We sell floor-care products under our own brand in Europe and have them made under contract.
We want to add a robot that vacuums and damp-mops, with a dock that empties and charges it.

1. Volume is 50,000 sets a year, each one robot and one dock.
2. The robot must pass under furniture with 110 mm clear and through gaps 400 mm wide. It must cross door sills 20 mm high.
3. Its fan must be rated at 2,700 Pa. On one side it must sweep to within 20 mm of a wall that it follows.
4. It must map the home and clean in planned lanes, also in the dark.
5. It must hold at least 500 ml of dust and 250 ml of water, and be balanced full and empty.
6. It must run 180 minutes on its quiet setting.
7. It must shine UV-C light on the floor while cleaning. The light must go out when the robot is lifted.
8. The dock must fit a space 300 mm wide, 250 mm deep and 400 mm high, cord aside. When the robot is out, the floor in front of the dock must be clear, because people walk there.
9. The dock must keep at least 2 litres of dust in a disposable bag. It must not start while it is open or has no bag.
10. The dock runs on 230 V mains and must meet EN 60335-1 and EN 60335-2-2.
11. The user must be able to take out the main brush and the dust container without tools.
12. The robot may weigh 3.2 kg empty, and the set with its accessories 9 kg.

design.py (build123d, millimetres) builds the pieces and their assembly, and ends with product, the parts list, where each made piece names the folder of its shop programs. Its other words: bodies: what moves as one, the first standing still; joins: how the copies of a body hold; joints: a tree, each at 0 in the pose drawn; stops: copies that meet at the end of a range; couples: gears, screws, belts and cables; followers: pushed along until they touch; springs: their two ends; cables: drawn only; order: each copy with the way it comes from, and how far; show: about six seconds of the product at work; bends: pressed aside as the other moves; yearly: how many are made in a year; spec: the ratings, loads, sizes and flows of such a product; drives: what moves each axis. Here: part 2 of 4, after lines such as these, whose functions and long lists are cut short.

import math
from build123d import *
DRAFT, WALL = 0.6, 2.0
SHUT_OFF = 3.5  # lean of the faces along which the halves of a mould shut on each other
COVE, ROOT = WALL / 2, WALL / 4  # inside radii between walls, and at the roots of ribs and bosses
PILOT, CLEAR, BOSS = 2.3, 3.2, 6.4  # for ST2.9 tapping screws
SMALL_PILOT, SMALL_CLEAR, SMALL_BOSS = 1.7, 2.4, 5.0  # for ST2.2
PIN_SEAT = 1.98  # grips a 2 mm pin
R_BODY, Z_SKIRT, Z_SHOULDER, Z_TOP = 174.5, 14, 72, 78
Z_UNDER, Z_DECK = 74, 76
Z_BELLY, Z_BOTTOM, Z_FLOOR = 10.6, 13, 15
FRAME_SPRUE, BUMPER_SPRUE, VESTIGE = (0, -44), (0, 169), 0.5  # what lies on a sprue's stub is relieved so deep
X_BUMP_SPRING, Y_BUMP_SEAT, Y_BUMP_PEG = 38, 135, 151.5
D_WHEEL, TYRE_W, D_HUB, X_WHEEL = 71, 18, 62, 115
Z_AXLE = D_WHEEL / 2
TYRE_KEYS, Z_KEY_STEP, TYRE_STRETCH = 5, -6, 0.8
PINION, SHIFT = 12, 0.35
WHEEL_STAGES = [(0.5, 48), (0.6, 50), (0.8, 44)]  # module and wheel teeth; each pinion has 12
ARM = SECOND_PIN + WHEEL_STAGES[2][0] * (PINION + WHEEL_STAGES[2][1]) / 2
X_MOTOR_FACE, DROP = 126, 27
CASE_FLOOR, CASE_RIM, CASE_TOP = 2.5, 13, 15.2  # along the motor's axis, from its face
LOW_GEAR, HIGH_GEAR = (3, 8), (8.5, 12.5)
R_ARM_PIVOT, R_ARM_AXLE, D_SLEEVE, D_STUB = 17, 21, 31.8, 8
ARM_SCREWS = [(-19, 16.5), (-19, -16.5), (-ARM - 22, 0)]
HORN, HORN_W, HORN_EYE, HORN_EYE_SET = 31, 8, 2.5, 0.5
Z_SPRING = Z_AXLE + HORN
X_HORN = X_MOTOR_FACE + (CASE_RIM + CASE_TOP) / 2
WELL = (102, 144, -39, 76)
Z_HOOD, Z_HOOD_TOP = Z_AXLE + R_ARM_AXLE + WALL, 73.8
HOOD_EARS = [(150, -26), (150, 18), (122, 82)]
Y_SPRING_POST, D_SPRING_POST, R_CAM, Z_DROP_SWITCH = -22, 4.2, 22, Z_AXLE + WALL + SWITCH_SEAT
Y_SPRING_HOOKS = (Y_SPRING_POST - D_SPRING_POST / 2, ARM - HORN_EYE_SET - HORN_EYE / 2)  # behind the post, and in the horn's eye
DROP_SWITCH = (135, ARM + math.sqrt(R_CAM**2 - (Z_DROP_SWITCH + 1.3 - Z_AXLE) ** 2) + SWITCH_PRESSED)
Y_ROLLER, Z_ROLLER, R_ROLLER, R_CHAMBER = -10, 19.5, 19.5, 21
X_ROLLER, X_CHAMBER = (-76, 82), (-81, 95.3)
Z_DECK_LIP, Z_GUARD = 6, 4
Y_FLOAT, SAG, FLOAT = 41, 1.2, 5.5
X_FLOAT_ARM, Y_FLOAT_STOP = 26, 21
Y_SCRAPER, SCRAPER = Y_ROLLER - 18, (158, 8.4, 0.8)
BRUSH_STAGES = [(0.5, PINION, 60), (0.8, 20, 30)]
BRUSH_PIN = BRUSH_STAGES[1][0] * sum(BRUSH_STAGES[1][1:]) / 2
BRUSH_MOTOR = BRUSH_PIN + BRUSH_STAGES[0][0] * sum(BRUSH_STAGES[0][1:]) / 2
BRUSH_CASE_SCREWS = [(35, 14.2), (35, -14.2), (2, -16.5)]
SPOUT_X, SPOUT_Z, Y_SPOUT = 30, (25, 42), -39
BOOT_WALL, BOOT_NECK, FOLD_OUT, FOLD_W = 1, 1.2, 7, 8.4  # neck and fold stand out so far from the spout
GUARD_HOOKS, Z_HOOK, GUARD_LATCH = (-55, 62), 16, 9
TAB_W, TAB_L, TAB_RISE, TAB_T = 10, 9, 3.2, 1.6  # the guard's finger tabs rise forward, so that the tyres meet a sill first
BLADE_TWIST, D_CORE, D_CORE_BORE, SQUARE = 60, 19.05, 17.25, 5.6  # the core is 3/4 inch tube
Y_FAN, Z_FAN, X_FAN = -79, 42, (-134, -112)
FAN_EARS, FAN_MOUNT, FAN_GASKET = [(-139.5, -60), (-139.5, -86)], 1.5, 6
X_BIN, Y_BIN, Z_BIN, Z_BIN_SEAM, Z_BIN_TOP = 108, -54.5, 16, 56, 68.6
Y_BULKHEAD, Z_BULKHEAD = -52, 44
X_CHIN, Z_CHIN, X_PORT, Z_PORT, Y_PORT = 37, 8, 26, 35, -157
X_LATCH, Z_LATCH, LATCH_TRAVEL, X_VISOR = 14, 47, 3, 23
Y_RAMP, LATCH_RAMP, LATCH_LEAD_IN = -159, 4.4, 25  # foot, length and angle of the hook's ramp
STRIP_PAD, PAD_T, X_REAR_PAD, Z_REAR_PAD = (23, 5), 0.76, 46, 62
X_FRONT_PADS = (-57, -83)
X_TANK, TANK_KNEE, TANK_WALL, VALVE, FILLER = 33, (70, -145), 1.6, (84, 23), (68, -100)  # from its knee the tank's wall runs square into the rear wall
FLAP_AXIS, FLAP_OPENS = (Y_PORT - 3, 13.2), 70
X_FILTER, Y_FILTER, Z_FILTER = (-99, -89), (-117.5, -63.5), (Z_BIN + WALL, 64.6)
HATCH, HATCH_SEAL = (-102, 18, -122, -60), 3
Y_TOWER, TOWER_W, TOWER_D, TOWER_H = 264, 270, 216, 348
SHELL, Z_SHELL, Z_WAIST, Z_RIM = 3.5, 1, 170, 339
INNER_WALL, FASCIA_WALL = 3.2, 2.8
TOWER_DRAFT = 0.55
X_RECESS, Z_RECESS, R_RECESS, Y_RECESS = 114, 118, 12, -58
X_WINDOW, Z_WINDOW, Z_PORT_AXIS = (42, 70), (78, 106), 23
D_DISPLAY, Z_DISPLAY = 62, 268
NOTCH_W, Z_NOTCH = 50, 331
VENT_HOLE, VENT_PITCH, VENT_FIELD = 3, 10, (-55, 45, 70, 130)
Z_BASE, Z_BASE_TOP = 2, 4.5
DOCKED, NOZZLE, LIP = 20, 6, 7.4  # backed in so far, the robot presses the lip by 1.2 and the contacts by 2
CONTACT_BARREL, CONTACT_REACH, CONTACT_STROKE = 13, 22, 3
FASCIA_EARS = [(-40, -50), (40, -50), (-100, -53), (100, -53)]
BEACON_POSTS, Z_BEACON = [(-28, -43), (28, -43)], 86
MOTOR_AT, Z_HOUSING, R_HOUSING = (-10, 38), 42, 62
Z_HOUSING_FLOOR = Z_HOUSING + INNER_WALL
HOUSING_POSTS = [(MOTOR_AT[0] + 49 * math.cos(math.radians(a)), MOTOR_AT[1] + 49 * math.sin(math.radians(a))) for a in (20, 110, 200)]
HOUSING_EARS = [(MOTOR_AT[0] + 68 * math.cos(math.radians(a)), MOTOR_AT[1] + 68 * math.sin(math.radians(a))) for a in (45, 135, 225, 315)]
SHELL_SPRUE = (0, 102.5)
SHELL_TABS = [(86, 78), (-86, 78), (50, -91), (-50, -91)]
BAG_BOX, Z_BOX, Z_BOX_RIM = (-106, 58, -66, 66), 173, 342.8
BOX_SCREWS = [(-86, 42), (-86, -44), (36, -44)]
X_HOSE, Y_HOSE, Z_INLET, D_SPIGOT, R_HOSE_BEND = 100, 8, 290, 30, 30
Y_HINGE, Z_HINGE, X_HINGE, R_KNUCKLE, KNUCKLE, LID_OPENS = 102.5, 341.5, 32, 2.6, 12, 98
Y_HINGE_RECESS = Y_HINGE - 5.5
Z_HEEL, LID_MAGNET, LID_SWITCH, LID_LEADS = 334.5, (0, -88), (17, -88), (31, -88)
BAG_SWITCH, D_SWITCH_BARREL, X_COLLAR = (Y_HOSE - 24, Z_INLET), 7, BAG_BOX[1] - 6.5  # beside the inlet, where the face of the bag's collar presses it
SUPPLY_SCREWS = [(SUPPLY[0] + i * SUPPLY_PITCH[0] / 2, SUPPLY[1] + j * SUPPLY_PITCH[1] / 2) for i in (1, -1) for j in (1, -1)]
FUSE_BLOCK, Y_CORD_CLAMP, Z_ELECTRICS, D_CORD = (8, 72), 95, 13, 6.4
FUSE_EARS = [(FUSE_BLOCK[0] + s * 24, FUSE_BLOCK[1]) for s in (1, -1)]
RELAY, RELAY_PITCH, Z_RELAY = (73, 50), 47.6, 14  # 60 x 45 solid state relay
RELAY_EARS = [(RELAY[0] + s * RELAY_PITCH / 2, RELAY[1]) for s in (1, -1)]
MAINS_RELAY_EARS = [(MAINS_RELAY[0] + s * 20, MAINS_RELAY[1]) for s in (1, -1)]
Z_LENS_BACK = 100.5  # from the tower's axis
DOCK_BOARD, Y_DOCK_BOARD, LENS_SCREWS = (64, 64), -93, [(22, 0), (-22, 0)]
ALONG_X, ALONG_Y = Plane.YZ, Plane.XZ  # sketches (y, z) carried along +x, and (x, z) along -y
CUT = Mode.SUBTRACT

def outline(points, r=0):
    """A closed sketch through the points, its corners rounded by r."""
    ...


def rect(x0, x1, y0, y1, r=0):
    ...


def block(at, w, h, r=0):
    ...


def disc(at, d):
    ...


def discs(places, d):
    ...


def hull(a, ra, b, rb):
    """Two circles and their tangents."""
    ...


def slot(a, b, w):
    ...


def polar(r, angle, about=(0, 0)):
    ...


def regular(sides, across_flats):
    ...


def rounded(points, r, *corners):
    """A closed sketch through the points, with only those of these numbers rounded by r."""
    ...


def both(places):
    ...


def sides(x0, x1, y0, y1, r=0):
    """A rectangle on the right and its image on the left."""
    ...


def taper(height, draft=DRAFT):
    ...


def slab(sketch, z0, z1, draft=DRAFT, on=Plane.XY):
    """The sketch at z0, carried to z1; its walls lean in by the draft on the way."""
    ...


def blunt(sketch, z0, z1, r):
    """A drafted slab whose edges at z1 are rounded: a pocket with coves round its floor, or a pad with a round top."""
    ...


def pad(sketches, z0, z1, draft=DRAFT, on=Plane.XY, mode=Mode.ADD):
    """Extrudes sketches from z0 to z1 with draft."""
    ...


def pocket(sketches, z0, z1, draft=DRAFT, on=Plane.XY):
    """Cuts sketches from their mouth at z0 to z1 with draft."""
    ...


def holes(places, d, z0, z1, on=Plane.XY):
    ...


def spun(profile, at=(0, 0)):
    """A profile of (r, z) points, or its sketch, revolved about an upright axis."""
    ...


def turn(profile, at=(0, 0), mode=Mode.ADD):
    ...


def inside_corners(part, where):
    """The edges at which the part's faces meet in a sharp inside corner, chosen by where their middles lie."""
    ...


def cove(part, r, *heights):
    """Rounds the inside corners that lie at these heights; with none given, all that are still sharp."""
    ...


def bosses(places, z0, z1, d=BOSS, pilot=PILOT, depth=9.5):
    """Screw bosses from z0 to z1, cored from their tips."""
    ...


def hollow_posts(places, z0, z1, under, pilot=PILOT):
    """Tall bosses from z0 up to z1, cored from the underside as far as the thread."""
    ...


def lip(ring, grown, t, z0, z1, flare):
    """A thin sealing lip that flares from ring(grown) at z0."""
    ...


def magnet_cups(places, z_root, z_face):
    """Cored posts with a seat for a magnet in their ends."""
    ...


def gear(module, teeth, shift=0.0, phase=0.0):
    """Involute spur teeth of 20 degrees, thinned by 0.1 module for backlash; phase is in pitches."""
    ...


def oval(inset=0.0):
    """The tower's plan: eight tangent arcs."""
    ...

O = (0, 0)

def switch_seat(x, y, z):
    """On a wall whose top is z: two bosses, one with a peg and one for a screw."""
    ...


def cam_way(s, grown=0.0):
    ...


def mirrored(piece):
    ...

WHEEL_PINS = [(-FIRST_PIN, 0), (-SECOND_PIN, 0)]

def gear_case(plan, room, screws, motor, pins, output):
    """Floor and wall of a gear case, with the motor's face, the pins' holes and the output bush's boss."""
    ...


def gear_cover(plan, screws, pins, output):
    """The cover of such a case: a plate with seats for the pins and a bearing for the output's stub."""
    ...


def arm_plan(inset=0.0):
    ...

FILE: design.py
def arm_cover(hand):
    """With the outer pivot, the horn that the spring pulls, and a cam that lets the drop switch go once the wheel hangs by 21."""
    foot, start, crest, end, top = (polar(r, hand * a) for r, a in ((R_ARM_PIVOT - 1, -37), (R_CAM, -1), (R_CAM, 12), (R_CAM, 24), (R_ARM_PIVOT - 1, 55)))
    with BuildPart() as part:
        gear_cover(arm_plan(), ARM_SCREWS, WHEEL_PINS, (-ARM, 0))
        pad(slot((0, hand * 10), (0, hand * HORN), HORN_W), CASE_RIM, CASE_TOP, 0)
        holes([(-HORN_EYE_SET, hand * HORN)], HORN_EYE, CASE_RIM, CASE_TOP)
        with BuildSketch(Plane.XY.offset(CASE_RIM)):
            with BuildLine():
                Polyline(end, top, foot, start)
                ThreePointArc(start, crest, end)
            make_face()
        extrude(amount=CASE_TOP - CASE_RIM, dir=(0, 0, 1))
        pad(disc(O, 12), CASE_TOP, CASE_TOP + 0.5, 0)
        pad(disc(O, D_STUB), CASE_TOP, CASE_TOP + 4.5)
        pocket(disc(O, 4.6), CASE_RIM, CASE_TOP + 2.8)
    return part.part


def make_right_arm_cover():
    return arm_cover(1)


def make_left_arm_cover():
    return arm_cover(-1)


def make_motor_pinion():
    with BuildPart() as part:
        pad(gear(WHEEL_STAGES[0][0], PINION, SHIFT), 0, 5, 0)
        holes([O], 2.26, 0, 5)
    return part.part


def web(r_hub, r_rim, z0, z1):
    """Thins a wheel between hub and rim, from z0 to z1."""
    turn([(r_hub, z0), (r_rim, z0), (r_rim - 0.1, z1), (r_hub + 0.1, z1)], mode=CUT)


def make_first_cluster():
    (m1, z1), (m2, _) = WHEEL_STAGES[:2]
    with BuildPart() as part:
        pad(gear(m1, z1, -SHIFT, 0.5), *LOW_GEAR, 0)
        pad(gear(m2, PINION, SHIFT), LOW_GEAR[1], HIGH_GEAR[1], 0)
        web(3, m1 * z1 / 2 - 2.4, LOW_GEAR[0], LOW_GEAR[1] - 2)
        holes([O], 2.1, 0, 14)
    return part.part


def make_second_cluster():
    (m2, z2), (m3, _) = WHEEL_STAGES[1:]
    with BuildPart() as part:
        pad(gear(m2, z2, -SHIFT, 0.5), *HIGH_GEAR, 0)
        pad(gear(m3, PINION, SHIFT), LOW_GEAR[0], HIGH_GEAR[0], 0)
        web(3, m2 * z2 / 2 - 2.6, HIGH_GEAR[1], HIGH_GEAR[0] + 2)
        holes([O], 2.1, 0, 14)
    return part.part


def output_gear(module, teeth, shift, end, z_end):
    """The last wheel, with a journal for the bush, a driving end and a stub for the cover."""
    pad(gear(module, teeth, shift, 0.5), *LOW_GEAR, 0)
    web(4, module * teeth / 2 - 3, LOW_GEAR[1], LOW_GEAR[0] + 2.2)
    pad(disc(O, 7.96), LOW_GEAR[0], -5.6, 0.55)
    pad(end, -5.6, z_end)
    pad(disc(O, 7.6), LOW_GEAR[1], CASE_RIM - 0.3)
    pad(disc(O, 5), CASE_RIM - 0.3, CASE_TOP - 0.2, 0)
    pocket(disc(O, PILOT + 0.05), z_end, z_end + 10)
    pocket(disc(O, 2.6), CASE_TOP, z_end + 10)


Z_HUB_WEB = X_WHEEL - 4 - X_MOTOR_FACE


def make_output_gear():
    with BuildPart() as part:
        output_gear(*WHEEL_STAGES[2], -SHIFT, regular(6, 6), Z_HUB_WEB)
    return part.part


def tyre_keys(r, half, phase):
    return [Rot(0, 0, 360 * (k + phase) / TYRE_KEYS) * rect(D_HUB / 2 - 1.5, r, -half, half) for k in range(TYRE_KEYS)]


def make_wheel_hub():
    """A dish whose open side covers the bush's boss and keeps hair out of it."""
    z_mid, r = X_WHEEL - X_MOTOR_FACE, D_HUB / 2
    z0, z1 = z_mid - TYRE_W / 2, z_mid + TYRE_W / 2
    with BuildPart() as part:
        turn([(CLEAR / 2, Z_HUB_WEB - WALL), (r - 2.1, Z_HUB_WEB - WALL), (r - 2, z0), (r - 0.05, z0), (r, Z_HUB_WEB - WALL), (r - 0.16, z1), (r - 1.9, z1), (r - 2.1, Z_HUB_WEB),
              (10.8, Z_HUB_WEB), (10.6, z1), (9.2, z1), (9, Z_HUB_WEB), (5.6, Z_HUB_WEB), (5.45, -5.6), (CLEAR / 2, -5.6)])
        cove(part, COVE)
        add([Rot(0, 0, a) * slab(rect(10, r - 1, -0.7, 0.7), Z_HUB_WEB, z1 - 3) for a in range(0, 360, 60)])
        fillet(inside_corners(part, lambda at: at.Z < z1 - 3.1), ROOT)
        pocket(regular(6, 6.06), -5.6, Z_HUB_WEB)
        # keys from alternate sides drive the tyre and hold it both ways
        for z_end, phase in ((z0, 0), (z1, 0.5)):
            pad(tyre_keys(r + 0.9, 1.5, phase), z_mid + Z_KEY_STEP, z_end)
    return part.part


def make_tyre():
    """Two staggered rows of lugs."""
    lugs, r = 20, D_WHEEL / 2
    gap = rect(r - 2, r + 1, -2, 2)
    with BuildPart() as part:
        pad(disc(O, D_WHEEL) - disc(O, D_HUB - TYRE_STRETCH), -TYRE_W / 2, TYRE_W / 2, 0)
        for way, phase in ((1, 0), (-1, 0.5)):
            pocket([Rot(0, 0, 360 * (k + phase) / lugs) * gap for k in range(lugs)], 0, way * TYRE_W / 2, 0)
            pocket(tyre_keys(D_HUB / 2 + 0.7, 1.5, 0.5 - phase), Z_KEY_STEP, way * TYRE_W / 2, 0)
    return part.part


def hood_openings():
    """In the right hood: the upper halves of the two pivots, and the window of the drop switch's cam."""
    x0, x1 = WELL[:2]
    pivots = [slab(disc((ARM, Z_AXLE), d), *reach, 0, ALONG_X) for d, reach in ((D_SLEEVE + 0.4, (x0 - 30, x0 + 3)), (D_STUB + 0.3, (x1 - 3, x1 + 30)))]
    return [*pivots, slab(cam_way(1, 0.55), Z_AXLE, Z_AXLE + 13.2, SHUT_OFF)]


def make_right_wheel_hood():
    """Closes the well and the pivots; its roof stops the arm, the slot's end stops the horn."""
    x0, x1, y0, y1 = WELL
    y_stop = ARM - HORN_W / 2 / math.cos(math.radians(DROP)) - (Z_HOOD - Z_AXLE) * math.tan(math.radians(DROP))
    x_high, y_high, r_cove, roof = X_WHEEL + TYRE_W / 2 + 3.6, 34, 0.8, 1.3
    gusset = outline([(y0 + WALL, Z_HOOD), (Y_SPRING_POST, Z_HOOD), (Y_SPRING_POST, Z_SPRING - 1), (Y_SPRING_POST - D_SPRING_POST, Z_SPRING - 1)])
    with BuildPart() as part:
        add(blunt(rect(x0, x1, y0, y1, 3), Z_AXLE, Z_HOOD_TOP, 2.4))
        shoulder_room = rect(x0 - 5, x1 + 5, y0 - 5, y1 + 5) - rect(x0 - 10, x_high - 0.4, y0 - 10, y_high - 0.4, 3)
        add(blunt(shoulder_room, Z_HOOD_TOP, Z_HOOD, r_cove), mode=CUT)
        pad([slot(at, (min(at[0], x1 - 1), min(at[1], y1 - 1)), 8) for at in HOOD_EARS], Z_AXLE, Z_AXLE + WALL, 0)
        add(blunt(rect(x0 + 1.8, x1 - 1.8, y0 + 1.8, y1 - 1.8, 1.5), Z_AXLE, Z_HOOD - WALL, r_cove), mode=CUT)
        add(blunt(rect(x0 + 1.8, x_high - 1.8, y0 + 1.8, y_high - 1.8, 1.5), Z_AXLE, Z_HOOD_TOP - roof, r_cove), mode=CUT)
        holes(HOOD_EARS, CLEAR, Z_AXLE, Z_AXLE + WALL)
        pocket(rect(X_HORN - 2, X_HORN + 1.6, y_stop, ARM + HORN_W / 2 + 0.6), Z_HOOD - WALL - 1, Z_HOOD, 0)
        # the spring's post; a gusset ties it back, up to the spring's hook
        pad(disc((X_HORN, Y_SPRING_POST), D_SPRING_POST), Z_HOOD, Z_HOOD_TOP)
        add(slab(gusset, X_HORN - 1, X_HORN + 1, 0, ALONG_X) & slab(rect(X_HORN - 0.7, X_HORN + 0.7, y0, Y_SPRING_POST + 1), Z_HOOD, Z_HOOD_TOP))
        # shelf for the drop switch
        pad(rect(DROP_SWITCH[0] - 8, DROP_SWITCH[0] + 6, y1 - 1, DROP_SWITCH[1] + 3, 1), Z_AXLE, Z_AXLE + WALL, 0)
        switch_seat(*DROP_SWITCH, Z_AXLE + WALL)
        add(hood_openings(), mode=CUT)
    return part.part


def make_left_wheel_hood():
    return mirrored(make_right_wheel_hood())


def coil(outer, wire, length):
    """A coil spring's room as fitted, without turns or hooks"""
    with BuildPart() as part:
        with BuildSketch():
            Circle(outer / 2)
            Circle(outer / 2 - wire, mode=CUT)
        extrude(amount=length)
    return part.part


# outside diameter, wire, fitted length
WHEEL_SPRING = (7, 0.9, Y_SPRING_HOOKS[1] - Y_SPRING_HOOKS[0])
BUMPER_SPRING = (6, 0.4, Y_BUMP_PEG - Y_BUMP_SEAT)
LATCH_SPRING = (7, 0.5, Z_BIN_TOP - 2 * WALL - Z_PORT - WALL)


def make_wheel_spring():
    return coil(*WHEEL_SPRING)


def make_bumper_spring():
    return coil(*BUMPER_SPRING)


def make_latch_spring():
    return coil(*LATCH_SPRING)




def trough(r, z_foot, lean=DRAFT):
    """Section of the roller's chamber: a half round on two leaning skirts."""
    foot = r + taper(Z_ROLLER - z_foot, lean)
    a, b = (Y_ROLLER + r, Z_ROLLER), (Y_ROLLER - r, Z_ROLLER)
    return Face(Wire([Edge.make_line((Y_ROLLER + foot, z_foot), a), Edge.make_three_point_arc(a, (Y_ROLLER, Z_ROLLER + r), b),
                      Edge.make_line(b, (Y_ROLLER - foot, z_foot)), Edge.make_line((Y_ROLLER - foot, z_foot), (Y_ROLLER + foot, z_foot))]))


def chamber(grown=0.0):
    """The roller's room, or with grown the deck's outside."""
    x0, x1 = X_CHAMBER[0] - grown, X_CHAMBER[1] + grown
    return slab(trough(R_CHAMBER + grown, Z_DECK_LIP), x0, x1, 0, ALONG_X) & slab(rect(x0, x1, -60, 40), Z_DECK_LIP, 50, 0.55)


def spout(grown=0.0):
    return rect(-SPOUT_X - grown, SPOUT_X + grown, SPOUT_Z[0] - grown, SPOUT_Z[1] + grown, 4 + grown)


def guard_hooks(inner, outer, width):
    """Sketches at the four latches, from inner to outer beyond the chamber's middle."""
    return [rect(x - width / 2, x + width / 2, Y_ROLLER + s * inner, Y_ROLLER + s * outer) for x in GUARD_HOOKS for s in (1, -1)]


def float_arm():
    return outline([(Y_ROLLER + R_CHAMBER, Z_ROLLER - 3.5), (Y_FLOAT + 3.5, Z_ROLLER - 3.5), (Y_FLOAT + 3.3, Z_ROLLER + 3.5), (Y_ROLLER + R_CHAMBER - 6, Z_ROLLER + 13)])


def make_brush_deck():
    """Floats on two arms; the tab at its right end meets the chassis at the top of its travel."""
    y_tab = Y_ROLLER - 5
    rise = math.radians(FLOAT)
    z_tab = Z_ROLLER + (Z_BOTTOM - Z_ROLLER - (Y_FLOAT - y_tab) * math.sin(rise)) / math.cos(rise)
    with BuildPart() as part:
        add(chamber(WALL))
        pad(spout(), -Y_ROLLER, -Y_SPOUT, on=ALONG_Y)
        cove(part, COVE)
        for s in (1, -1):
            x = s * X_FLOAT_ARM
            add(slab(float_arm(), x - 2, x + 2, 0, ALONG_X) & slab(rect(x - 1.5, x + 1.5, -20, 60), Z_ROLLER - 3.5, 40))
            pad(disc((Y_FLOAT, Z_ROLLER), 5), x, x + s * 8.5, 0, ALONG_X)
        pad(guard_hooks(R_CHAMBER + 1, R_CHAMBER + 3.3, 12), Z_DECK_LIP, Z_HOOK)
        pad([Pos(s * 5.4, 0) * cheek for cheek in guard_hooks(R_CHAMBER + 1, R_CHAMBER + 4.9, 1.4) for s in (1, -1)], Z_DECK_LIP, Z_HOOK - 1)
        pad(rect(X_CHAMBER[1] + 1, 103.5, y_tab, y_tab + 10), Z_DECK_LIP, z_tab, 0)
        add(chamber(), mode=CUT)
        fillet(inside_corners(part, lambda at: min(abs(at.X - x) for x in X_CHAMBER) < 0.5), COVE)
        pocket(spout(-2.1), -Y_SPOUT, -Y_ROLLER - 2, on=ALONG_Y)
        holes([(Y_ROLLER, Z_ROLLER)], 16.2, X_CHAMBER[0] - 3, X_CHAMBER[0] + 1, ALONG_X)
    return part.part


def latch_taper(x):
    """The guard's latches narrow toward their barbs."""
    return slab(block((x, Y_ROLLER), GUARD_LATCH, 100), Z_DECK_LIP, Z_ROLLER, SHUT_OFF)


def guard_tabs():
    """Lifted by a finger, they swing the two front latches open."""
    y, z = Y_ROLLER + R_CHAMBER + 5, Z_GUARD + 1.2
    section = outline([(y - 0.1, z), (y, z), (y + TAB_L, z + TAB_RISE), (y + TAB_L, z + TAB_RISE + TAB_T), (y - 0.1, z + TAB_T)])
    middles = [x + math.copysign(TAB_W / 2 - 1, x) for x in GUARD_HOOKS]
    return [slab(section, x - TAB_W / 2, x + TAB_W / 2, 0, ALONG_X) for x in middles]


def make_brush_guard():
    """The frame under the roller: four latches, two finger tabs, a rib for the scraper and a lug behind the bearing cap."""
    half = R_CHAMBER + 5
    with BuildPart() as part:
        pad(rect(X_CHAMBER[0] + 1, X_CHAMBER[1] + WALL, Y_ROLLER - half, Y_ROLLER + half, 3), Z_GUARD, Z_DECK_LIP, 0)
        pocket(rect(X_ROLLER[0] - 0.5, X_ROLLER[1] + 0.3, Y_SCRAPER, Y_ROLLER + 16.5), Z_GUARD, Z_DECK_LIP, 0)
        pocket(outline([(Y_ROLLER + half - 4.2, Z_GUARD), (Y_ROLLER + half, Z_GUARD), (Y_ROLLER + half, Z_GUARD + 1.2)]), X_CHAMBER[0], X_CHAMBER[1] + 3, 0, ALONG_X)
        pad(rect(*X_ROLLER, Y_SCRAPER - 1.4, Y_SCRAPER), Z_DECK_LIP, SCRAPER[1])
        pad(rect(X_ROLLER[1] + 6.9, X_ROLLER[1] + 9.2, Y_ROLLER - 8, Y_ROLLER + 8), Z_DECK_LIP, Z_ROLLER + 2)
        pocket(block((X_ROLLER[1] + 1.5, Y_ROLLER), 4, 5), Z_DECK_LIP, Z_DECK_LIP - VESTIGE, 0)  # clears the cap's gate
        pocket(guard_hooks(R_CHAMBER + 1.3, R_CHAMBER + 3.5, GUARD_LATCH), Z_GUARD, Z_DECK_LIP, 0)
        latch = [(3.5, Z_DECK_LIP), (5, Z_DECK_LIP), (4.8, Z_HOOK + 2.4), (3.6, Z_HOOK + 2.4), (2.6, Z_HOOK + 0.5), (2.6, Z_HOOK + 0.05), (3.35, Z_HOOK + 0.05)]
        for x in GUARD_HOOKS:
            for s in (1, -1):
                section = outline([(Y_ROLLER + s * (R_CHAMBER + y), z) for y, z in latch])
                add(slab(section, x - 6, x + 6, 0, ALONG_X) & latch_taper(x))
        add(guard_tabs())
    return part.part


def make_scraper():
    """A rubber strip behind the roller that closes the gap to the floor."""
    with BuildPart() as part:
        pad(block(O, *SCRAPER[:2]), 0, SCRAPER[2], 0)
    return part.part


def boot_fold(inset=0.0):
    """The fold of the bellows, just behind the spout's end."""
    z0 = -Y_SPOUT - BOOT_WALL
    solid = slab(spout(FOLD_OUT - inset), z0 + inset, z0 + FOLD_W - inset, 0)
    return solid.fillet(3 - inset, [edge for face in solid.faces().filter_by(Axis.Z) for edge in face.edges()])


def make_boot():
    """Soft bellows, glued over the deck's spout; its fold lets the deck float, and its lip seals on the container. z points to the rear."""
    with BuildPart() as part:
        pad(spout(BOOT_NECK), -Y_SPOUT - 3, -Y_BULKHEAD, 0)
        add(boot_fold())
        pad(spout(4), -Y_BULKHEAD, -Y_BULKHEAD + 1.2, 0)
        pocket(spout(-0.7), -Y_SPOUT - 3, -Y_SPOUT, 0)
        add(boot_fold(BOOT_WALL), mode=CUT)
        pocket(spout(BOOT_NECK - BOOT_WALL), -Y_SPOUT, -Y_BIN, 0)
        lip(spout, 4, 1.2, -Y_BULKHEAD + 1.2, -Y_BIN + 1.1, 40)
    return part.part


# The brush's gear case lies about the roller's axis: z runs outward from the deck's end, the motor is at +x.
def brush_case_plan(inset=0.0):
    return hull(O, 15.2 - inset, (BRUSH_PIN, 0), 17.9 - inset) + hull((BRUSH_PIN, 0), 17.9 - inset, (BRUSH_MOTOR, 0), 14.5 - inset)


def make_brush_gear_case():
    with BuildPart() as part:
        gear_case(brush_case_plan(), brush_case_plan(1.8), BRUSH_CASE_SCREWS, (BRUSH_MOTOR, 0), [(BRUSH_PIN, 0)], O)
    return part.part


def make_brush_gear_cover():
    with BuildPart() as part:
        gear_cover(brush_case_plan(), BRUSH_CASE_SCREWS, [(BRUSH_PIN, 0)], O)
    return part.part


def make_brush_cluster():
    (m1, _, z1), (m2, z2, _) = BRUSH_STAGES
    with BuildPart() as part:
        pad(gear(m1, z1, -SHIFT, 0.5), *HIGH_GEAR, 0)
        pad(gear(m2, z2), LOW_GEAR[0], HIGH_GEAR[0], 0)
        web(3, m1 * z1 / 2 - 2.4, HIGH_GEAR[1], HIGH_GEAR[0] + 2)
        web(2.9, m2 * z2 / 2 - 2.6, LOW_GEAR[0], HIGH_GEAR[0])
        holes([O], 2.1, 0, 14)
    return part.part


def make_brush_gear():
    with BuildPart() as part:
        output_gear(BRUSH_STAGES[1][0], BRUSH_STAGES[1][2], 0, regular(4, SQUARE), -12.5)
    return part.part


ROLLER_END = 2.5
CORE_LENGTH = X_ROLLER[1] - X_ROLLER[0] - 2 * ROLLER_END


def make_roller_core():
    with BuildPart() as part:
        with BuildSketch():
            Circle(D_CORE / 2)
            Circle(D_CORE_BORE / 2, mode=CUT)
        extrude(amount=CORE_LENGTH)
    return part.part


def make_roller_blades():
    """A rubber sleeve with three spiral blades."""
    blade = outline([(D_CORE / 2 + 0.5, -1), (R_ROLLER - 0.3, -0.6), (R_ROLLER - 0.3, 0.6), (D_CORE / 2 + 0.5, 1)])
    with BuildPart() as part:
        pad(disc(O, D_CORE + 3) - disc(O, D_CORE), 0, CORE_LENGTH, 0)
        add([Solid.extrude_linear_with_rotation(Rot(0, 0, a) * blade, (0, 0, 0), (0, 0, CORE_LENGTH), BLADE_TWIST) for a in (0, 120, 240)])
    return part.part


def roller_end():
    """A flange that keeps hair off the bearing, and a spigot in the core."""
    turn([(0, 0), (15.5, 0), (15.5, ROLLER_END), (D_CORE_BORE / 2 + 0.03, ROLLER_END), (D_CORE_BORE / 2 - 0.05, 10.5), (D_CORE_BORE / 2 - 0.5, 11), (0, 11)])


def make_roller_drive_end():
    with BuildPart() as part:
        roller_end()
        pocket(regular(4, SQUARE + 0.04), 0, 8.5)
        web(5.3, 6.9, 11, 3)
    return part.part


def make_roller_idle_end():
    with BuildPart() as part:
        roller_end()
        holes([O], 2.97, 0, 9.5)
        web(3.6, 6.8, 11, ROLLER_END)
    return part.part


def make_bearing_cap():
    """Fills the chamber's section and carries the roller's bush."""
    with BuildPart() as part:
        pad(Pos(-Y_ROLLER, -Z_ROLLER) * trough(R_CHAMBER - 0.2, Z_DECK_LIP + 0.05), 0, WALL, 0)
        pad(disc(O, 10), WALL, 6.2)
        holes([O], 5.95, 0, 4)
        holes([O], 4, 4, 6.2)
    return part.part


# ---------------------------------------------------------------- robot: container


def bin_plan(inset=0.0):
    plan = (disc(O, 2 * (R_BODY - 0.3 - inset)) & rect(-X_BIN + inset, X_BIN - inset, -190, Y_BIN - inset)).faces()[0]
    return plan.fillet_2d(max(3.2 - inset, 1.6), [v for v in plan.vertices() if abs(v.X) > 50])


def chin_plan(inset=0.0):
    """The step under the container's rear that holds the port."""
    return rect(-X_CHIN + inset, X_CHIN - inset, -190, Y_PORT + 7 - inset, max(3 - inset, 1.6))


def tub_form():
    with BuildPart() as part:
        pad(rect(-120, 120, -195, 0), Z_BIN_SEAM, Z_BIN, 0)
        pad(chin_plan(), Z_BIN_SEAM, Z_CHIN)
        cove(part, COVE)
        pad(bin_plan(), Z_BIN_SEAM, 0, mode=Mode.INTERSECT)
    return part.part


def bin_rooms(z_end):
    """The dust room and the water tank from the seam to a floor or a roof, with coves in all their corners"""
    x_end, y_end, _ = Vector(*TANK_KNEE).normalized() * (R_BODY + 10)
    tank = outline([(X_TANK, 0), (X_TANK, TANK_KNEE[1]), TANK_KNEE, (x_end, y_end), (130, y_end), (130, 0)], 2 * TANK_WALL)
    wall_ends = [(X_TANK, Y_BIN, 0), (x_end, y_end, 0)]
    seam, rooms = Plane((0, 0, Z_BIN_SEAM), z_dir=(0, 0, z_end - Z_BIN_SEAM)), []
    for plan in (bin_plan(WALL) - Face(tank.outer_wire().offset_2d(TANK_WALL))).faces() + (bin_plan(WALL) & tank).faces():
        room = slab(plan.fillet_2d(1.6, [plan.vertices().sort_by_distance(end)[0] for end in wall_ends]), Z_BIN_SEAM, z_end, 0)
        room = room.draft(room.faces() - room.faces().filter_by(seam), seam, DRAFT)
        rooms.append(room.fillet(COVE, room.faces().sort_by(Axis(seam.origin, seam.z_dir))[-1].edges()))
    return rooms


def filter_rails():
    """They hold the filter off the fan's window"""
    return [rect(-X_BIN + 1, X_FILTER[0], y, y + s * 2.2) for y, s in zip(Y_FILTER, (1, -1))]


def filter_channels():
    x0, x1 = X_FILTER
    section = [(x0 - 2.2, 1), (x0 - 2.2, -2.2), (x1 + 2.2, -2.2), (x1 + 2.2, 2.5), (x1, 2.5), (x1, 0), (x0, 0), (x0, 1)]
    return [outline([(x, y + s * v) for x, v in section]) for y, s in zip(Y_FILTER, (1, -1))]


def hatch_mouth(inset=0.0):
    x0, x1, y0, y1 = HATCH
    return rect(x0 + 2.5 + inset, x1 - 2.5 - inset, y0 + 2.5 + inset, y1 - 1.5 - inset, 3.6 - inset)


def latch_room(grown=0.0):
    return rect(-X_LATCH - 1 - grown, X_LATCH + 1 + grown, -180, Y_PORT - 0.5 + grown, COVE + grown)


def latch_window(reach=180):
    return rect(-X_LATCH - 0.2, X_LATCH + 0.2, -reach, -168)


def fan_window():
    return block((Y_FAN, Z_FAN), 25, 22, 6)


def front_openings():
    """Dust inlet, water valve and the front pads' wires."""
    return [spout(-3), disc(VALVE, 7)] + discs([(x, Z_BULKHEAD) for x in X_FRONT_PADS], 2)


def port_mouth():
    return rect(-X_PORT, X_PORT, Z_CHIN + WALL - 0.2, Z_PORT + 0.2, 1.5)


def port_window():
    return rect(-21, 21, 19, 32, 2)


def port_tunnel():
    """It stands on the chin's floor, and the latch's chimney on it."""
    with BuildPart() as part:
        pad(chin_plan(WALL), Z_CHIN + WALL / 2, Z_CHIN + WALL, 0)
        pad(rect(-X_PORT - 2.3, X_PORT + 2.3, -185, Y_PORT + 2.7, 2), Z_CHIN + WALL, Z_PORT + WALL)
        pad(latch_room(2.1), Z_PORT + WALL, Z_BIN_SEAM)
        cove(part, 0.7)
    return part.part


def make_container_tub():
    """Dust room and water tank, with the emptying port in its chin."""
    inside, z_floor = slab(bin_plan(1), Z_BIN_SEAM, Z_CHIN), Z_BIN + WALL
    with BuildPart() as part:
        add(tub_form())
        add(bin_rooms(z_floor), mode=CUT)
        add(blunt(chin_plan(WALL), Z_BIN_SEAM, Z_CHIN + WALL, 0.7) & bin_rooms(Z_CHIN + WALL)[0], mode=CUT)
        add(port_tunnel() & inside)
        pad(filter_rails(), z_floor, Z_BIN_SEAM)
        fillet(inside_corners(part, lambda at: at.X < X_FILTER[0] - 1), 0.7)
        pad(filter_channels(), z_floor, Z_BIN_SEAM - 8)
        add(blunt(latch_room(), Z_BIN_SEAM, Z_PORT + WALL, 0.7) & bin_rooms(Z_PORT + WALL)[0], mode=CUT)
        pocket(block((0, Y_PORT - 0.7), 6, 1.8), Z_BIN_SEAM, Z_LATCH - 1)  # clears the latch's gate
        pad(disc((0, Y_PORT - 7.5), 4.4), Z_PORT + WALL, Z_PORT + 6)
        pocket(latch_window(), Z_BIN_SEAM, Z_LATCH)
        add(ALONG_Y * blunt(port_mouth(), R_BODY + 1.5, -Y_PORT, 0.7), mode=CUT)
        pocket(port_window(), -Y_PORT, -Y_PORT - 3, 0, ALONG_Y)
        holes([FLAP_AXIS], PIN_SEAT, -X_CHIN - 1, X_CHIN + 1, ALONG_X)
        pocket(front_openings(), -Y_BIN - 1, -Y_BIN + 2.6, 0, ALONG_Y)
        pocket(fan_window(), -X_BIN - 1, -X_BIN + 3, 0, ALONG_X)
    return part.part


REAR_PAD_ANGLE = math.degrees(math.asin(X_REAR_PAD / R_BODY))
R_REAR_PAD = R_BODY - 1.0


def rear_pad_plane(s):
    """Where a contact pad lies on the container's rear face."""
    way = Vector(*polar(1, -90 + s * REAR_PAD_ANGLE))
    return Plane(way * R_REAR_PAD + Vector(0, 0, Z_REAR_PAD), Vector(-way.Y, way.X), way)


def strip_pad(grown=0.0):
    length, width = STRIP_PAD
    return slot((-(length - width) / 2, 0), ((length - width) / 2, 0), width + 2 * grown)


def make_container_cover():
    z_roof = Z_BIN_TOP - WALL
    inside = slab(bin_plan(1), Z_BIN_SEAM, Z_BIN_TOP)
    x0, x1, y0, y1 = HATCH
    with BuildPart() as part:
        pad(bin_plan(), Z_BIN_SEAM, Z_BIN_TOP)
        fillet(part.faces().sort_by(Axis.Z)[-1].edges(), 1.0)
        add(bin_rooms(z_roof), mode=CUT)
        pad([rect(x0 - 2, x1 + 2, y0 - 2, y1 + 1.8, 5), disc(FILLER, 27)], z_roof, z_roof - 1.6)  # under the sunk seats
        add(slab(latch_room(2.1), z_roof, Z_BIN_SEAM) & inside)
        cove(part, ROOT, z_roof)
        pad(filter_rails(), z_roof, Z_BIN_SEAM)
        add(blunt(latch_room(), Z_BIN_SEAM, z_roof, 0.4) & bin_rooms(z_roof)[0], mode=CUT)
        pocket(latch_window(), Z_BIN_SEAM, z_roof)
        # visor over the latch, and the hook's slot
        toe = [(170.3, Z_BIN_TOP), (170.3 - 1.2 * COVE, Z_BIN_TOP), (170.3 - 1.2 * COVE, Z_BIN_TOP - 1.5)]
        visor = spun(rounded([*toe, (R_BODY - 0.6, Z_BIN_TOP - 1.5), (R_BODY - 0.8, Z_SHOULDER), (172.6, Z_UNDER - 0.4), (170.5, Z_UNDER - 0.4)], COVE, 0))
        add(visor & slab(outline([(-X_VISOR - 0.5, 60), (X_VISOR + 0.5, 60), (X_VISOR, Z_UNDER - 0.4), (-X_VISOR, Z_UNDER - 0.4)], 2), 160, 180, 0, ALONG_Y))
        pocket(rect(-8.3, 8.3, -164, Y_RAMP + 0.4), z_roof, Z_BIN_TOP, 0)
        for s in (1, -1):
            pocket(strip_pad(0.3), 0, 2, 0, rear_pad_plane(s))
            holes([(s * X_REAR_PAD, Z_REAR_PAD)], 2, 162, 172, ALONG_Y)
        # sunk seats of the hatch and the fill plug
        add([blunt(seat, Z_BIN_TOP, z_roof, ROOT) for seat in (rect(x0, x1, y0, y1, 3), disc(FILLER, 22 + 2 * ROOT + 0.2))], mode=CUT)
        pocket([hatch_mouth(), disc(FILLER, 16)], z_roof, z_roof - HATCH_SEAL, 0)
    return part.part


def make_dust_hatch():
    """Plugs into the cover by its foam seal, which also closes the filter's top; a nail lifts it at the notch"""
    (x0, x1, y0, y1), gap = HATCH, ROOT + 0.05
    with BuildPart() as part:
        pad(rect(x0 + 0.2 + VESTIGE, x1 - gap, y0 + gap, y1 - gap, 2.8), Z_BIN_TOP - WALL, Z_BIN_TOP, 0)
        pad(hatch_mouth(2) - hatch_mouth(3.3), Z_BIN_TOP - WALL, Z_FILTER[1] + 0.3, 0)
        pocket(block((x1, (y0 + y1) / 2), 4, 18, 1), Z_BIN_TOP - WALL, Z_BIN_TOP, 0)
    return part.part


def make_hatch_seal():
    with BuildPart() as part:
        pad(hatch_mouth(-1) - hatch_mouth(2), 0, HATCH_SEAL, 0)
    return part.part


def make_fill_plug():
    """A bead holds it under the cover; the hole lets air into the tank"""
    with BuildPart() as part:
        turn([(0.65, 0), (11, 0), (11, -WALL), (8.3, -WALL), (8.3, -3.7), (8.8, -4.3), (7.5, -6), (6, -6), (6, -WALL), (0.65, -WALL)])
    return part.part


def make_latch():
    """Slides down in the chimney against its spring; the hook stands behind the frame's catch."""
    z_foot, z_top = Z_LATCH + LATCH_TRAVEL, Z_BIN_TOP - WALL
    z_ramp = Z_UNDER - 3.4
    z_tip = z_ramp + taper(LATCH_RAMP, LATCH_LEAD_IN)
    with BuildPart() as part:
        pad(rect(-X_LATCH - 0.65, X_LATCH + 0.65, -171, Y_PORT - 0.9, 1), z_foot, z_top)
        pad(rect(-X_LATCH + 0.2, X_LATCH - 0.2, -172, -170), z_foot, z_top - 0.4)
        pad(rect(-X_LATCH + 0.2, X_LATCH - 0.2, -173.4, -170), z_foot, z_foot + 3)
        hook = outline([(-163.7, z_top), (Y_RAMP + 0.1, z_top), (Y_RAMP, z_ramp), (Y_RAMP - LATCH_RAMP, z_tip), (-163.6, z_tip)])
        add(slab(hook, -9, 9, 0, ALONG_X) & slab(rect(-8, 8, -170, -150), z_top, Z_UNDER))
        pocket(rect(-X_LATCH + 1.2, X_LATCH - 1.2, -169.4, Y_PORT - 2.6, 1), z_foot, z_top - WALL)
    return part.part


def make_discharge_flap():
    """Lies on the port's opening; its heels meet the tunnel's floor when it is open. x is the hinge's axis, y points up and z to the rear."""
    drop = FLAP_AXIS[1] - Z_CHIN - WALL + 0.2 - taper(R_BODY + 1.5 + FLAP_AXIS[0] - 3)
    heel = outline([(-1.9, 1.9), (2.6, 0.5), polar(4.5, 90 - FLAP_OPENS + math.degrees(math.asin(drop / 4.5)))])
    with BuildPart() as part:
        pad(rect(-24, 24, 3, 20.8, 1), -3, -1.55, 0)
        for s in (1, -1):
            pad(disc(O, 5.4) + outline([(0, -2.7), (6, -2.7), (6, -1.55), (3.5, -1.55), (2.6, 0.5), (0, 0.5)]), s * 3, s * 25.5, 0, ALONG_X)
            pad(heel, s * 3, s * 6, 0, ALONG_X)
        holes([O], 2.2, -26, 26, ALONG_X)
    return part.part


FLAP_COIL = dict(wire=0.4, radius=1.35, wrap=7 * 360 + 81.5, pitch=0.5, leg=11)


def make_flap_spring():
    """Torsion spring on the flap's shaft, which is its z: one leg up the flap, one along the tunnel's floor."""
    wire, r, wrap, pitch, leg = FLAP_COIL.values()
    with BuildPart() as part:
        with BuildLine():
            coils = Helix(pitch, pitch * wrap / 360, r, center=(0, 0, 0))
        with BuildSketch(Plane(coils @ 0, z_dir=coils % 0)):
            Circle(wire / 2)
        sweep(path=coils, is_frenet=True)
        for end, way in ((0, -1), (1, 1)):
            along = Vector(*polar(way, 90 + end * wrap))
            with BuildSketch(Plane(coils @ end - along * 0.1, z_dir=along)):
                Circle(wire / 2 - 0.01)
            extrude(amount=leg + 0.1)
    return part.part


def make_inlet_flap():
    """A rubber leaf that the air lifts"""
    with BuildPart() as part:
        pad(rect(-28.5, 28.5, SPOUT_Z[0] + 1.5, SPOUT_Z[1] + 6, 2), 0, 0.5, 0)
    return part.part


def make_strip_pad():
    with BuildPart() as part:
        with BuildSketch():
            SlotOverall(*STRIP_PAD)
        extrude(amount=PAD_T)
    return part.part


def make_fan_gasket():
    with BuildPart() as part:
        pad(block(O, 44, 40, 12) - block(O, 31, 27, 7), 0, FAN_GASKET, 0)
    return part.part


# ---------------------------------------------------------------- tower, about its own centre

WAIST = taper(Z_WAIST - Z_SHELL, TOWER_DRAFT) - 0.6  # both shells narrow toward their seam


def lower_room(inset):
    """What lies so far inside the lower shell's skin."""
    return slab(oval(inset - 0.6), Z_SHELL, Z_WAIST, TOWER_DRAFT)


def upper_room(inset, z_floor=Z_WAIST):
    return slab(oval(inset + WAIST - taper(Z_RIM - Z_WAIST, TOWER_DRAFT)), Z_RIM, z_floor, TOWER_DRAFT)

def make_tower_base():
    """Floor of the tower; it ends at the fascia, so that the robot stays on the floor"""
    with BuildPart() as part:
        pad(oval(SHELL - 0.3) - recess_plan(), Z_BASE, Z_BASE_TOP, 0)
        rim = slab(oval(SHELL - 0.3), Z_BASE_TOP, 12) - slab(oval(SHELL + 1.4), 12, Z_BASE_TOP)
        add((rim - slab(rect(-150, 150, -150, -45), 14, 0) - slab(rect(-6, 6, 90, 120), 14, 0)).solids())
        pad([rect(-115, 115, 35.1, 36.9), rect(-60, 60, 85.1, 86.9), rect(-64.9, -63.1, -40, 86), rect(48.3, 50.1, 36, 86)], Z_BASE_TOP, 10)
        hollow_posts(HOUSING_POSTS, Z_BASE_TOP, Z_HOUSING, Z_BASE)
        hollow_posts(BEACON_POSTS, Z_BASE_TOP, Z_BEACON, Z_BASE, SMALL_PILOT)
        bosses(FASCIA_EARS + SUPPLY_SCREWS + FUSE_EARS + MAINS_RELAY_EARS + both([(8, Y_CORD_CLAMP)]), Z_BASE_TOP, Z_ELECTRICS, depth=9)
        bosses(RELAY_EARS, Z_BASE_TOP, Z_RELAY, 7.6, 2.8, 10.6)
        pad(rect(-6, 6, Y_CORD_CLAMP - 1, Y_CORD_CLAMP + 1), Z_BASE_TOP, Z_ELECTRICS)
    return part.part


def recess_plan(grown=0.0):
    """The room in front of the fascia."""
    points = [(-140, -130), (140, -130), (140, Y_RECESS - 17 + grown), (80, Y_RECESS + grown), (-80, Y_RECESS + grown), (-140, Y_RECESS - 17 + grown)]
    plan = outline(points)
    return plan.fillet_2d(60 + grown, [v for v in plan.vertices() if abs(v.X) < 100])


def recess_room():
    return slab(recess_plan() + rect(-150, 150, -140, -90), Z_BASE_TOP, Z_RECESS) & slab(rect(-160, 160, -10, Z_RECESS + 0.3), 140, 40, on=ALONG_Y)


def fascia_windows():
    return [rect(s * X_WINDOW[0], s * X_WINDOW[1], *Z_WINDOW, 2) for s in (1, -1)]


def nozzle(grown=0.0):
    return block((0, Z_PORT_AXIS), 54 + 2 * grown, 20 + 2 * grown, 5 + grown)


def fascia_ears():
    return [slot((x, y), (x, y - 12), 7) - recess_plan(1) for x, y in FASCIA_EARS]


def make_fascia():
    """The black recess: infrared windows, contact sockets and the nozzle that the container backs on to."""
    y = -Y_RECESS
    with BuildPart() as part:
        pad(recess_plan(FASCIA_WALL), Z_BASE_TOP, Z_RECESS + FASCIA_WALL)
        add(recess_room(), mode=CUT)
        add(lower_room(SHELL + 0.15), mode=Mode.INTERSECT)
        cove(part, FASCIA_WALL / 2)
        pocket(fascia_windows(), y + 3, y + 0.5, 0, ALONG_Y)
        pad([slot((-X_WINDOW[1], z), (X_WINDOW[1], z), 1.6) for z in (53, 70)], y - 0.5, y + 1.9, 0, ALONG_Y)
        pad(nozzle(1.8), y - 0.5, y + NOZZLE, on=ALONG_Y)
        pocket(nozzle(), y + NOZZLE, y + 0.3, on=ALONG_Y)
        pad(discs(both([(X_REAR_PAD, Z_REAR_PAD)]), 9), y, y + CONTACT_BARREL - 4, on=ALONG_Y)
        pad(disc((0, Z_PORT_AXIS), D_SPIGOT + 0.2), y - 1.5, y - 18, on=ALONG_Y)
        fillet(inside_corners(part, lambda at: at.Y > Y_RECESS + 2), COVE)
        pocket(disc((0, Z_PORT_AXIS), D_SPIGOT - 3.4), y - 18, y - 2, on=ALONG_Y)
        pocket(disc((0, Z_PORT_AXIS), D_SPIGOT - 4) & nozzle(-0.2), y - 2, y + 1, 0, ALONG_Y)
        holes(both([(X_REAR_PAD, Z_REAR_PAD)]), 5.05, y - 4, y + CONTACT_BARREL, ALONG_Y)
        pad(fascia_ears(), Z_ELECTRICS, Z_ELECTRICS + WALL, 0)
        holes(FASCIA_EARS, CLEAR, Z_ELECTRICS, Z_ELECTRICS + WALL)
    return part.part


def robot_back():
    """The curve that the nozzle's lip ends on; z points out of the nozzle."""
    return slab(disc((0, LIP + R_BODY), 2 * R_BODY), -50, 0, 0, ALONG_Y)


def make_nozzle_seal():
    """A cup that closes on the container's face round the port and leaves the flap room"""
    with BuildPart() as part:
        pad(nozzle(1.8) - nozzle(), 0, 1.2, 0)
        lip(nozzle, 1.8, 1.1, 1.2, LIP + 4, 23)
        add(robot_back(), mode=CUT)
    return part.part


def vent_pins(side):
    """A staggered field of holes, tapered toward the inside."""
    y0, y1, z0, z1 = VENT_FIELD
    step = VENT_PITCH // 2
    pin = slab(disc(O, VENT_HOLE + 0.8), side * (TOWER_W / 2 + 20), side * 110, 1, ALONG_X)
    return [Pos(0, y, z) * pin for y in range(y0, y1 + 1, step) for z in range(z0, z1 + 1, step) if (y - y0 + z - z0) % VENT_PITCH == step]


def recess_mouth():
    plan = outline([(-X_RECESS - 1.2, -20), (X_RECESS + 1.2, -20), (X_RECESS - 0.4, Z_RECESS), (-X_RECESS + 0.4, Z_RECESS)])
    return plan.fillet_2d(R_RECESS, [v for v in plan.vertices() if v.Y > 0])


def cord_notch():
    return slab(rect(-4.8, 4.8, 100, 130), Z_SHELL, Z_ELECTRICS + D_CORD + 0.6, SHUT_OFF)


def lower_shell_body():
    z_under = Z_WAIST - SHELL
    with BuildPart() as part:
        add(lower_room(0))
        chamfer(part.faces().sort_by(Axis.Z)[-1].edges(), 0.3)
        pocket(oval(SHELL - 0.6), Z_SHELL, z_under, TOWER_DRAFT)
        cove(part, SHELL / 2, z_under)
        pocket(recess_mouth(), 40, 120, 0, ALONG_Y)
        # cord notch; in the deck: the motor's grille, the hose's slot, a cable way and bosses
        add(cord_notch(), mode=CUT)
        pocket(grille(), z_under, Z_WAIST, 0)
        pocket([rect(BAG_BOX[1] - 1, X_HOSE + 19, Y_HOSE - 19, Y_HOSE + 19, 6), slot((-10, -80), (10, -80), 10)], z_under, Z_WAIST, 0)
        holes(HOUSING_EARS, CLEAR, z_under, Z_WAIST)
        holes([SHELL_SPRUE], 7, Z_WAIST, Z_WAIST - 0.7)
        ribs = rect(-118, 118, -30, -28).fuse(rect(-96, 96, -65, -63), rect(-79, -77, -64, 68), rect(53, 55, -64, 80))
        pad(ribs.clean(), z_under, z_under - 12)
        pad(discs(SHELL_TABS + BOX_SCREWS, BOSS), z_under, Z_WAIST - 10)
        pocket(discs(SHELL_TABS + BOX_SCREWS, PILOT + 0.05), Z_WAIST, Z_WAIST - 8.6, 0.55)
    return part.part


def make_lower_shell():
    body = lower_shell_body()
    with BuildPart() as part:
        add(body)
        add(vent_pins(1) + vent_pins(-1), mode=CUT)
    return part.part


def grille():
    return [slot((MOTOR_AT[0] - w, MOTOR_AT[1] + y), (MOTOR_AT[0] + w, MOTOR_AT[1] + y), 6) for w, y in ((9, -17), (16, -8.5), (18, 0), (16, 8.5), (9, 17))]


def finger_notch():
    plan = outline([(-NOTCH_W / 2 - 2, Z_RIM + 4), (-NOTCH_W / 2 + 3, Z_NOTCH), (NOTCH_W / 2 - 3, Z_NOTCH), (NOTCH_W / 2 + 2, Z_RIM + 4)])
    return plan.fillet_2d(4, [v for v in plan.vertices() if v.Y < Z_RIM])


def rim_notches():
    notch = lambda half, z: slab(rect(-half - taper(Z_RIM - z, SHUT_OFF), half + taper(Z_RIM - z, SHUT_OFF), 90, 150), Z_RIM, z, SHUT_OFF)
    return [slab(finger_notch(), 95, 150, 0, ALONG_Y), notch(50, Z_HEEL), notch(X_HINGE - 0.1, Z_NOTCH - INNER_WALL - 0.9)]


def make_upper_shell():
    z_flange = Z_WAIST + 2.5
    with BuildPart() as part:
        add(upper_room(0))
        chamfer(part.faces().sort_by(Axis.Z)[0].edges(), 0.3)
        add(upper_room(SHELL, z_flange), mode=CUT)
        pocket(oval(9).cut(*[slot((x, y), (1.1 * x, 1.1 * y), 11) for x, y in SHELL_TABS]), Z_WAIST, z_flange, 0)
        holes(SHELL_TABS, CLEAR, Z_WAIST, z_flange)
        holes([(0, Z_DISPLAY)], D_DISPLAY + 0.2, 95, 115, ALONG_Y)
        add(rim_notches(), mode=CUT)
    return part.part


def make_display_lens():
    """Lies on the shell's curve; z points out of the tower from its axis."""
    r, z_back = D_DISPLAY / 2, Z_LENS_BACK
    skin_at = lambda inset: Rot(-90, 0, 0) * Pos(0, 0, -Z_DISPLAY) * upper_room(inset)
    with BuildPart() as part:
        add(slab(disc(O, D_DISPLAY + 0.05), z_back, 110, 0.55) & skin_at(0))
        pad(disc(O, D_DISPLAY + 5), z_back, z_back + 1.6, 0)
        add(slab(disc(O, 2 * r - 3.6), z_back, 110, 0.55) & skin_at(2), mode=CUT)
        add([slab(disc(at, SMALL_BOSS + 0.2), 106, -Y_DOCK_BOARD) & skin_at(1) for at in LENS_SCREWS])
        holes(LENS_SCREWS, SMALL_PILOT, -Y_DOCK_BOARD, 103.5)
    return part.part


def make_dock_board():
    with BuildPart() as part:
        pad(block(O, *DOCK_BOARD, 3), 0, 1.6, 0)
        holes(LENS_SCREWS, 2.7, 0, 1.6)
    return part.part


BEACON_BOARD = (136, 16)


def make_beacon_board():
    with BuildPart() as part:
        pad(block(O, *BEACON_BOARD, 2), 0, 1.6, 0)
        holes([(x, 0) for x, _ in BEACON_POSTS], 2.7, 0, 1.6)
    return part.part


def make_motor_housing():
    """A cup between base and deck; the exhaust leaves through its floor"""
    z_top = Z_WAIST - SHELL
    with BuildPart() as part:
        pad(disc(MOTOR_AT, 2 * R_HOUSING), z_top, Z_HOUSING)
        for width, depth in ((8, 2.5), (2.4, 9.5)):
            pad([slot(at, ((at[0] * 7 + MOTOR_AT[0]) / 8, (at[1] * 7 + MOTOR_AT[1]) / 8), width) for at in HOUSING_EARS], z_top, z_top - depth)
        pad(discs(HOUSING_EARS, BOSS), z_top, z_top - 9.5)
        pocket(disc(MOTOR_AT, 2 * (R_HOUSING - INNER_WALL)), z_top, Z_HOUSING_FLOOR)
        pad(disc(MOTOR_AT, 48), Z_HOUSING_FLOOR, Z_HOUSING + 11)
        pocket(disc(MOTOR_AT, 44.2), Z_HOUSING + 11, Z_HOUSING_FLOOR)
        holes([polar(41, a, MOTOR_AT) for a in (50, 80, 140, 170, 230, 260, 290, 320, 350)], 17, Z_HOUSING, Z_HOUSING_FLOOR)
        holes(HOUSING_POSTS, CLEAR, Z_HOUSING, Z_HOUSING_FLOOR)
        holes(HOUSING_EARS, PILOT, z_top, z_top - 8.2)
    return part.part


def make_motor_cup():
    """Rubber mount round the motor's lower bearing"""
    with BuildPart() as part:
        turn([(7, 0), (22, 0), (22.15, 13), (16.6, 13), (16.6, 5), (7, 5)])
    return part.part


def make_motor_collar():
    """Rubber mount and seal between the fan's shroud and the deck"""
    with BuildPart() as part:
        turn([(53.8, -10), (58.6, -10), (58.6, 3), (54, 3), (53, 11.2), (51.6, 11.2), (50.6, 3), (50.5, 0), (53.8, 0)])
    return part.part


def make_exhaust_filter():
    with BuildPart() as part:
        pad(disc(O, 115) - disc(O, 47), 0, 6, 0)
        holes([(x - MOTOR_AT[0], y - MOTOR_AT[1]) for x, y in HOUSING_POSTS], 7, 0, 6)
        holes([polar(41, 50)], 9, 0, 6)
    return part.part


def make_deck_gasket():
    with BuildPart() as part:
        pad(disc(O, 66) - disc(O, 50), 0, 4.5, 0)
    return part.part


def box_plan(grown=0.0):
    x0, x1, y0, y1 = BAG_BOX
    return rect(x0 - grown, x1 + grown, y0 - grown, y1 + grown, 22 + grown)


def knuckles(x0, x1, z_root):
    """A pair of lugs that reach from a face to round the hinge's axis."""
    lean = R_KNUCKLE + taper(abs(Z_HINGE - z_root))
    stem = outline([(Y_HINGE - lean, z_root), (Y_HINGE + lean, z_root), (Y_HINGE + R_KNUCKLE, Z_HINGE), (Y_HINGE - R_KNUCKLE, Z_HINGE)])
    return [slab(stem + disc((Y_HINGE, Z_HINGE), 2 * R_KNUCKLE), s * x0, s * x1, 0, ALONG_X) for s in (1, -1)]


def make_bag_box():
    """The bag's airtight room; its flange closes the tower's top and carries the hinge"""
    t, z_under = INNER_WALL, Z_NOTCH - INNER_WALL
    with BuildPart() as part:
        pad(box_plan(), z_under, Z_BOX)
        pad(oval(SHELL) + rect(-X_HINGE + 0.2, X_HINGE - 0.2, 90, Y_HINGE + 3.8), z_under, Z_NOTCH, 0)
        pad(box_plan(0.8), Z_NOTCH, Z_BOX_RIM - 1.6)
        cove(part, t / 2)
        pad(box_plan(-t + 1.4), Z_BOX_RIM - 1.6, Z_BOX_RIM, 0)  # the narrow bead that the lid's foam closes on
        pad(sides(X_HINGE - 5, X_HINGE - 2.4, BAG_BOX[3] - 1, Y_HINGE - 1), Z_NOTCH, Z_RIM - 1)  # ribs over and under the flange carry the hinge
        pad(sides(X_HINGE - 5, X_HINGE - 2.2, BAG_BOX[3] - 2, Y_HINGE - 1), z_under, z_under - 25)
        cove(part, t / 4)
        add(blunt(box_plan(-t + 0.15), Z_BOX_RIM, Z_BOX + t, t / 2), mode=CUT)
        pad(discs(BOX_SCREWS, 9), Z_BOX + t, Z_WAIST)
        holes(BOX_SCREWS, 6.2, Z_BOX + t, Z_WAIST + t)
        holes(BOX_SCREWS, CLEAR, Z_WAIST, Z_WAIST + t)
        pad([rect(-76, 26, y - 0.9, y + 0.9) for y in (-30, -10)] + [rect(x - 0.9, x + 0.9, 2, 55) for x in (-42, 22)], Z_BOX + t, Z_BOX + t + 7)
        # ribs that brace the walls against the suction and keep the bag off them
        ribs = [rect(x - 1.6, x + 1.6, s * (BAG_BOX[3] - 7.6), s * (BAG_BOX[3] - 2)) for x in range(-74, 27, 20) for s in (1, -1)]
        pad(ribs + [rect(BAG_BOX[0] + 2, BAG_BOX[0] + 15.4, y - 1.6, y + 1.6) for y in range(-36, 37, 18)], Z_BOX + t, Z_INLET)
        fillet(inside_corners(part, lambda at: Z_BOX + t / 2 < at.Z < Z_INLET + 1), t / 4)
        pocket(grille(), Z_BOX, Z_BOX + t, 0)
        holes([(Y_HOSE, Z_INLET)], D_SPIGOT + 0.05, BAG_BOX[1] - 5, BAG_BOX[1] + 2, ALONG_X)
        holes([BAG_SWITCH], D_SWITCH_BARREL + 0.05, BAG_BOX[1] - 5, BAG_BOX[1] + 2, ALONG_X)
        # wall behind the finger notch, the catch's cup, a way for the lid switch's leads, and the hinge's lugs, which also stop the lid's heel
        pad((oval(SHELL) - oval(SHELL + 2)) & rect(-32, 32, -120, 0), Z_NOTCH, Z_RIM - 0.4, 0)
        magnet_cups([LID_MAGNET], Z_NOTCH, Z_RIM)
        fillet(inside_corners(part, lambda at: at.Y < BAG_BOX[2] - t and at.Z < Z_NOTCH + 1 and abs(at.X) < 30), t / 4)
        holes([LID_LEADS], 4, z_under, Z_NOTCH)
        pad(rect(-X_HINGE + 0.4, X_HINGE - 0.4, Y_HINGE + 1.6, Y_HINGE + 3.8), Z_NOTCH, Z_HEEL)
        add(knuckles(X_HINGE - KNUCKLE, X_HINGE - 0.2, Z_NOTCH))
        holes([(Y_HINGE, Z_HINGE)], 2.15, -X_HINGE, X_HINGE, ALONG_X)
    return part.part


def hinge_recess():
    """Under the lid's rear edge"""
    return slab(rect(-160, 160, Y_HINGE_RECESS, 130), Z_RIM + 0.5, TOWER_H - INNER_WALL, SHUT_OFF)


def make_tower_lid():
    z_foot, z_under = Z_RIM + 0.5, TOWER_H - INNER_WALL
    grown = WAIST - taper(Z_RIM - Z_WAIST, TOWER_DRAFT)
    with BuildPart() as part:
        pad(oval(grown), z_foot, TOWER_H, 1)
        fillet(part.faces().sort_by(Axis.Z)[-1].edges(), 1.8)
        pocket(oval(grown + 2.4) - rect(-120, 120, Y_HINGE_RECESS - 2.2, 120), z_foot, z_under, 1)
        # the hinge's recess and lugs, ribs, and the magnet's cup
        add(hinge_recess(), mode=CUT)
        add(knuckles(X_HINGE, X_HINGE + KNUCKLE, z_under))
        holes([(Y_HINGE, Z_HINGE)], PIN_SEAT, -X_HINGE - KNUCKLE, X_HINGE + KNUCKLE, ALONG_X)
        pad([rect(-92, 44, y - 0.8, y + 0.8) for y in (-36, 0, 36)] + [rect(x - 0.8, x + 0.8, -52, 52) for x in (-69, -24, 21)], z_under, z_under - 5)
        magnet_cups([LID_MAGNET], z_under, Z_RIM)
    return part.part


def make_lid_seal():
    with BuildPart() as part:
        pad(box_plan(3) - box_plan(-5), 0, 3, 0)
    return part.part


def make_inlet_tube():
    """Passes through the bag box's wall: the hose goes on outside, the bag's collar inside"""
    r = D_SPIGOT / 2
    with BuildPart() as part:
        turn([(r - 1.9, -12), (r - 0.6, -12), (r - 0.1, -11), (r, -2), (r + 3, -2), (r + 3, 0), (r, 0), (r - 0.2, 17), (r - 1.5, 17)])
    return part.part


# ---------------------------------------------------------------- bought parts, modelled simply


def cross_recess(z, size):
    pocket([block(O, size, size / 4), block(O, size / 4, size)], z, z - size / 2.5, 0)


def pan_screw(d, length, head, high, pointed=True):
    tip = [(0.1 * d, -length), (d / 2, -length + 0.8 * d)] if pointed else [(d / 2 - 0.3, -length), (d / 2, -length + 0.3)]
    with BuildPart() as part:
        turn([(0, -length), *tip, (d / 2, 0), (head / 2, 0), (head / 2, 0.55 * high), (head / 3, high), (0, high)])
        cross_recess(high, d)
    return part.part
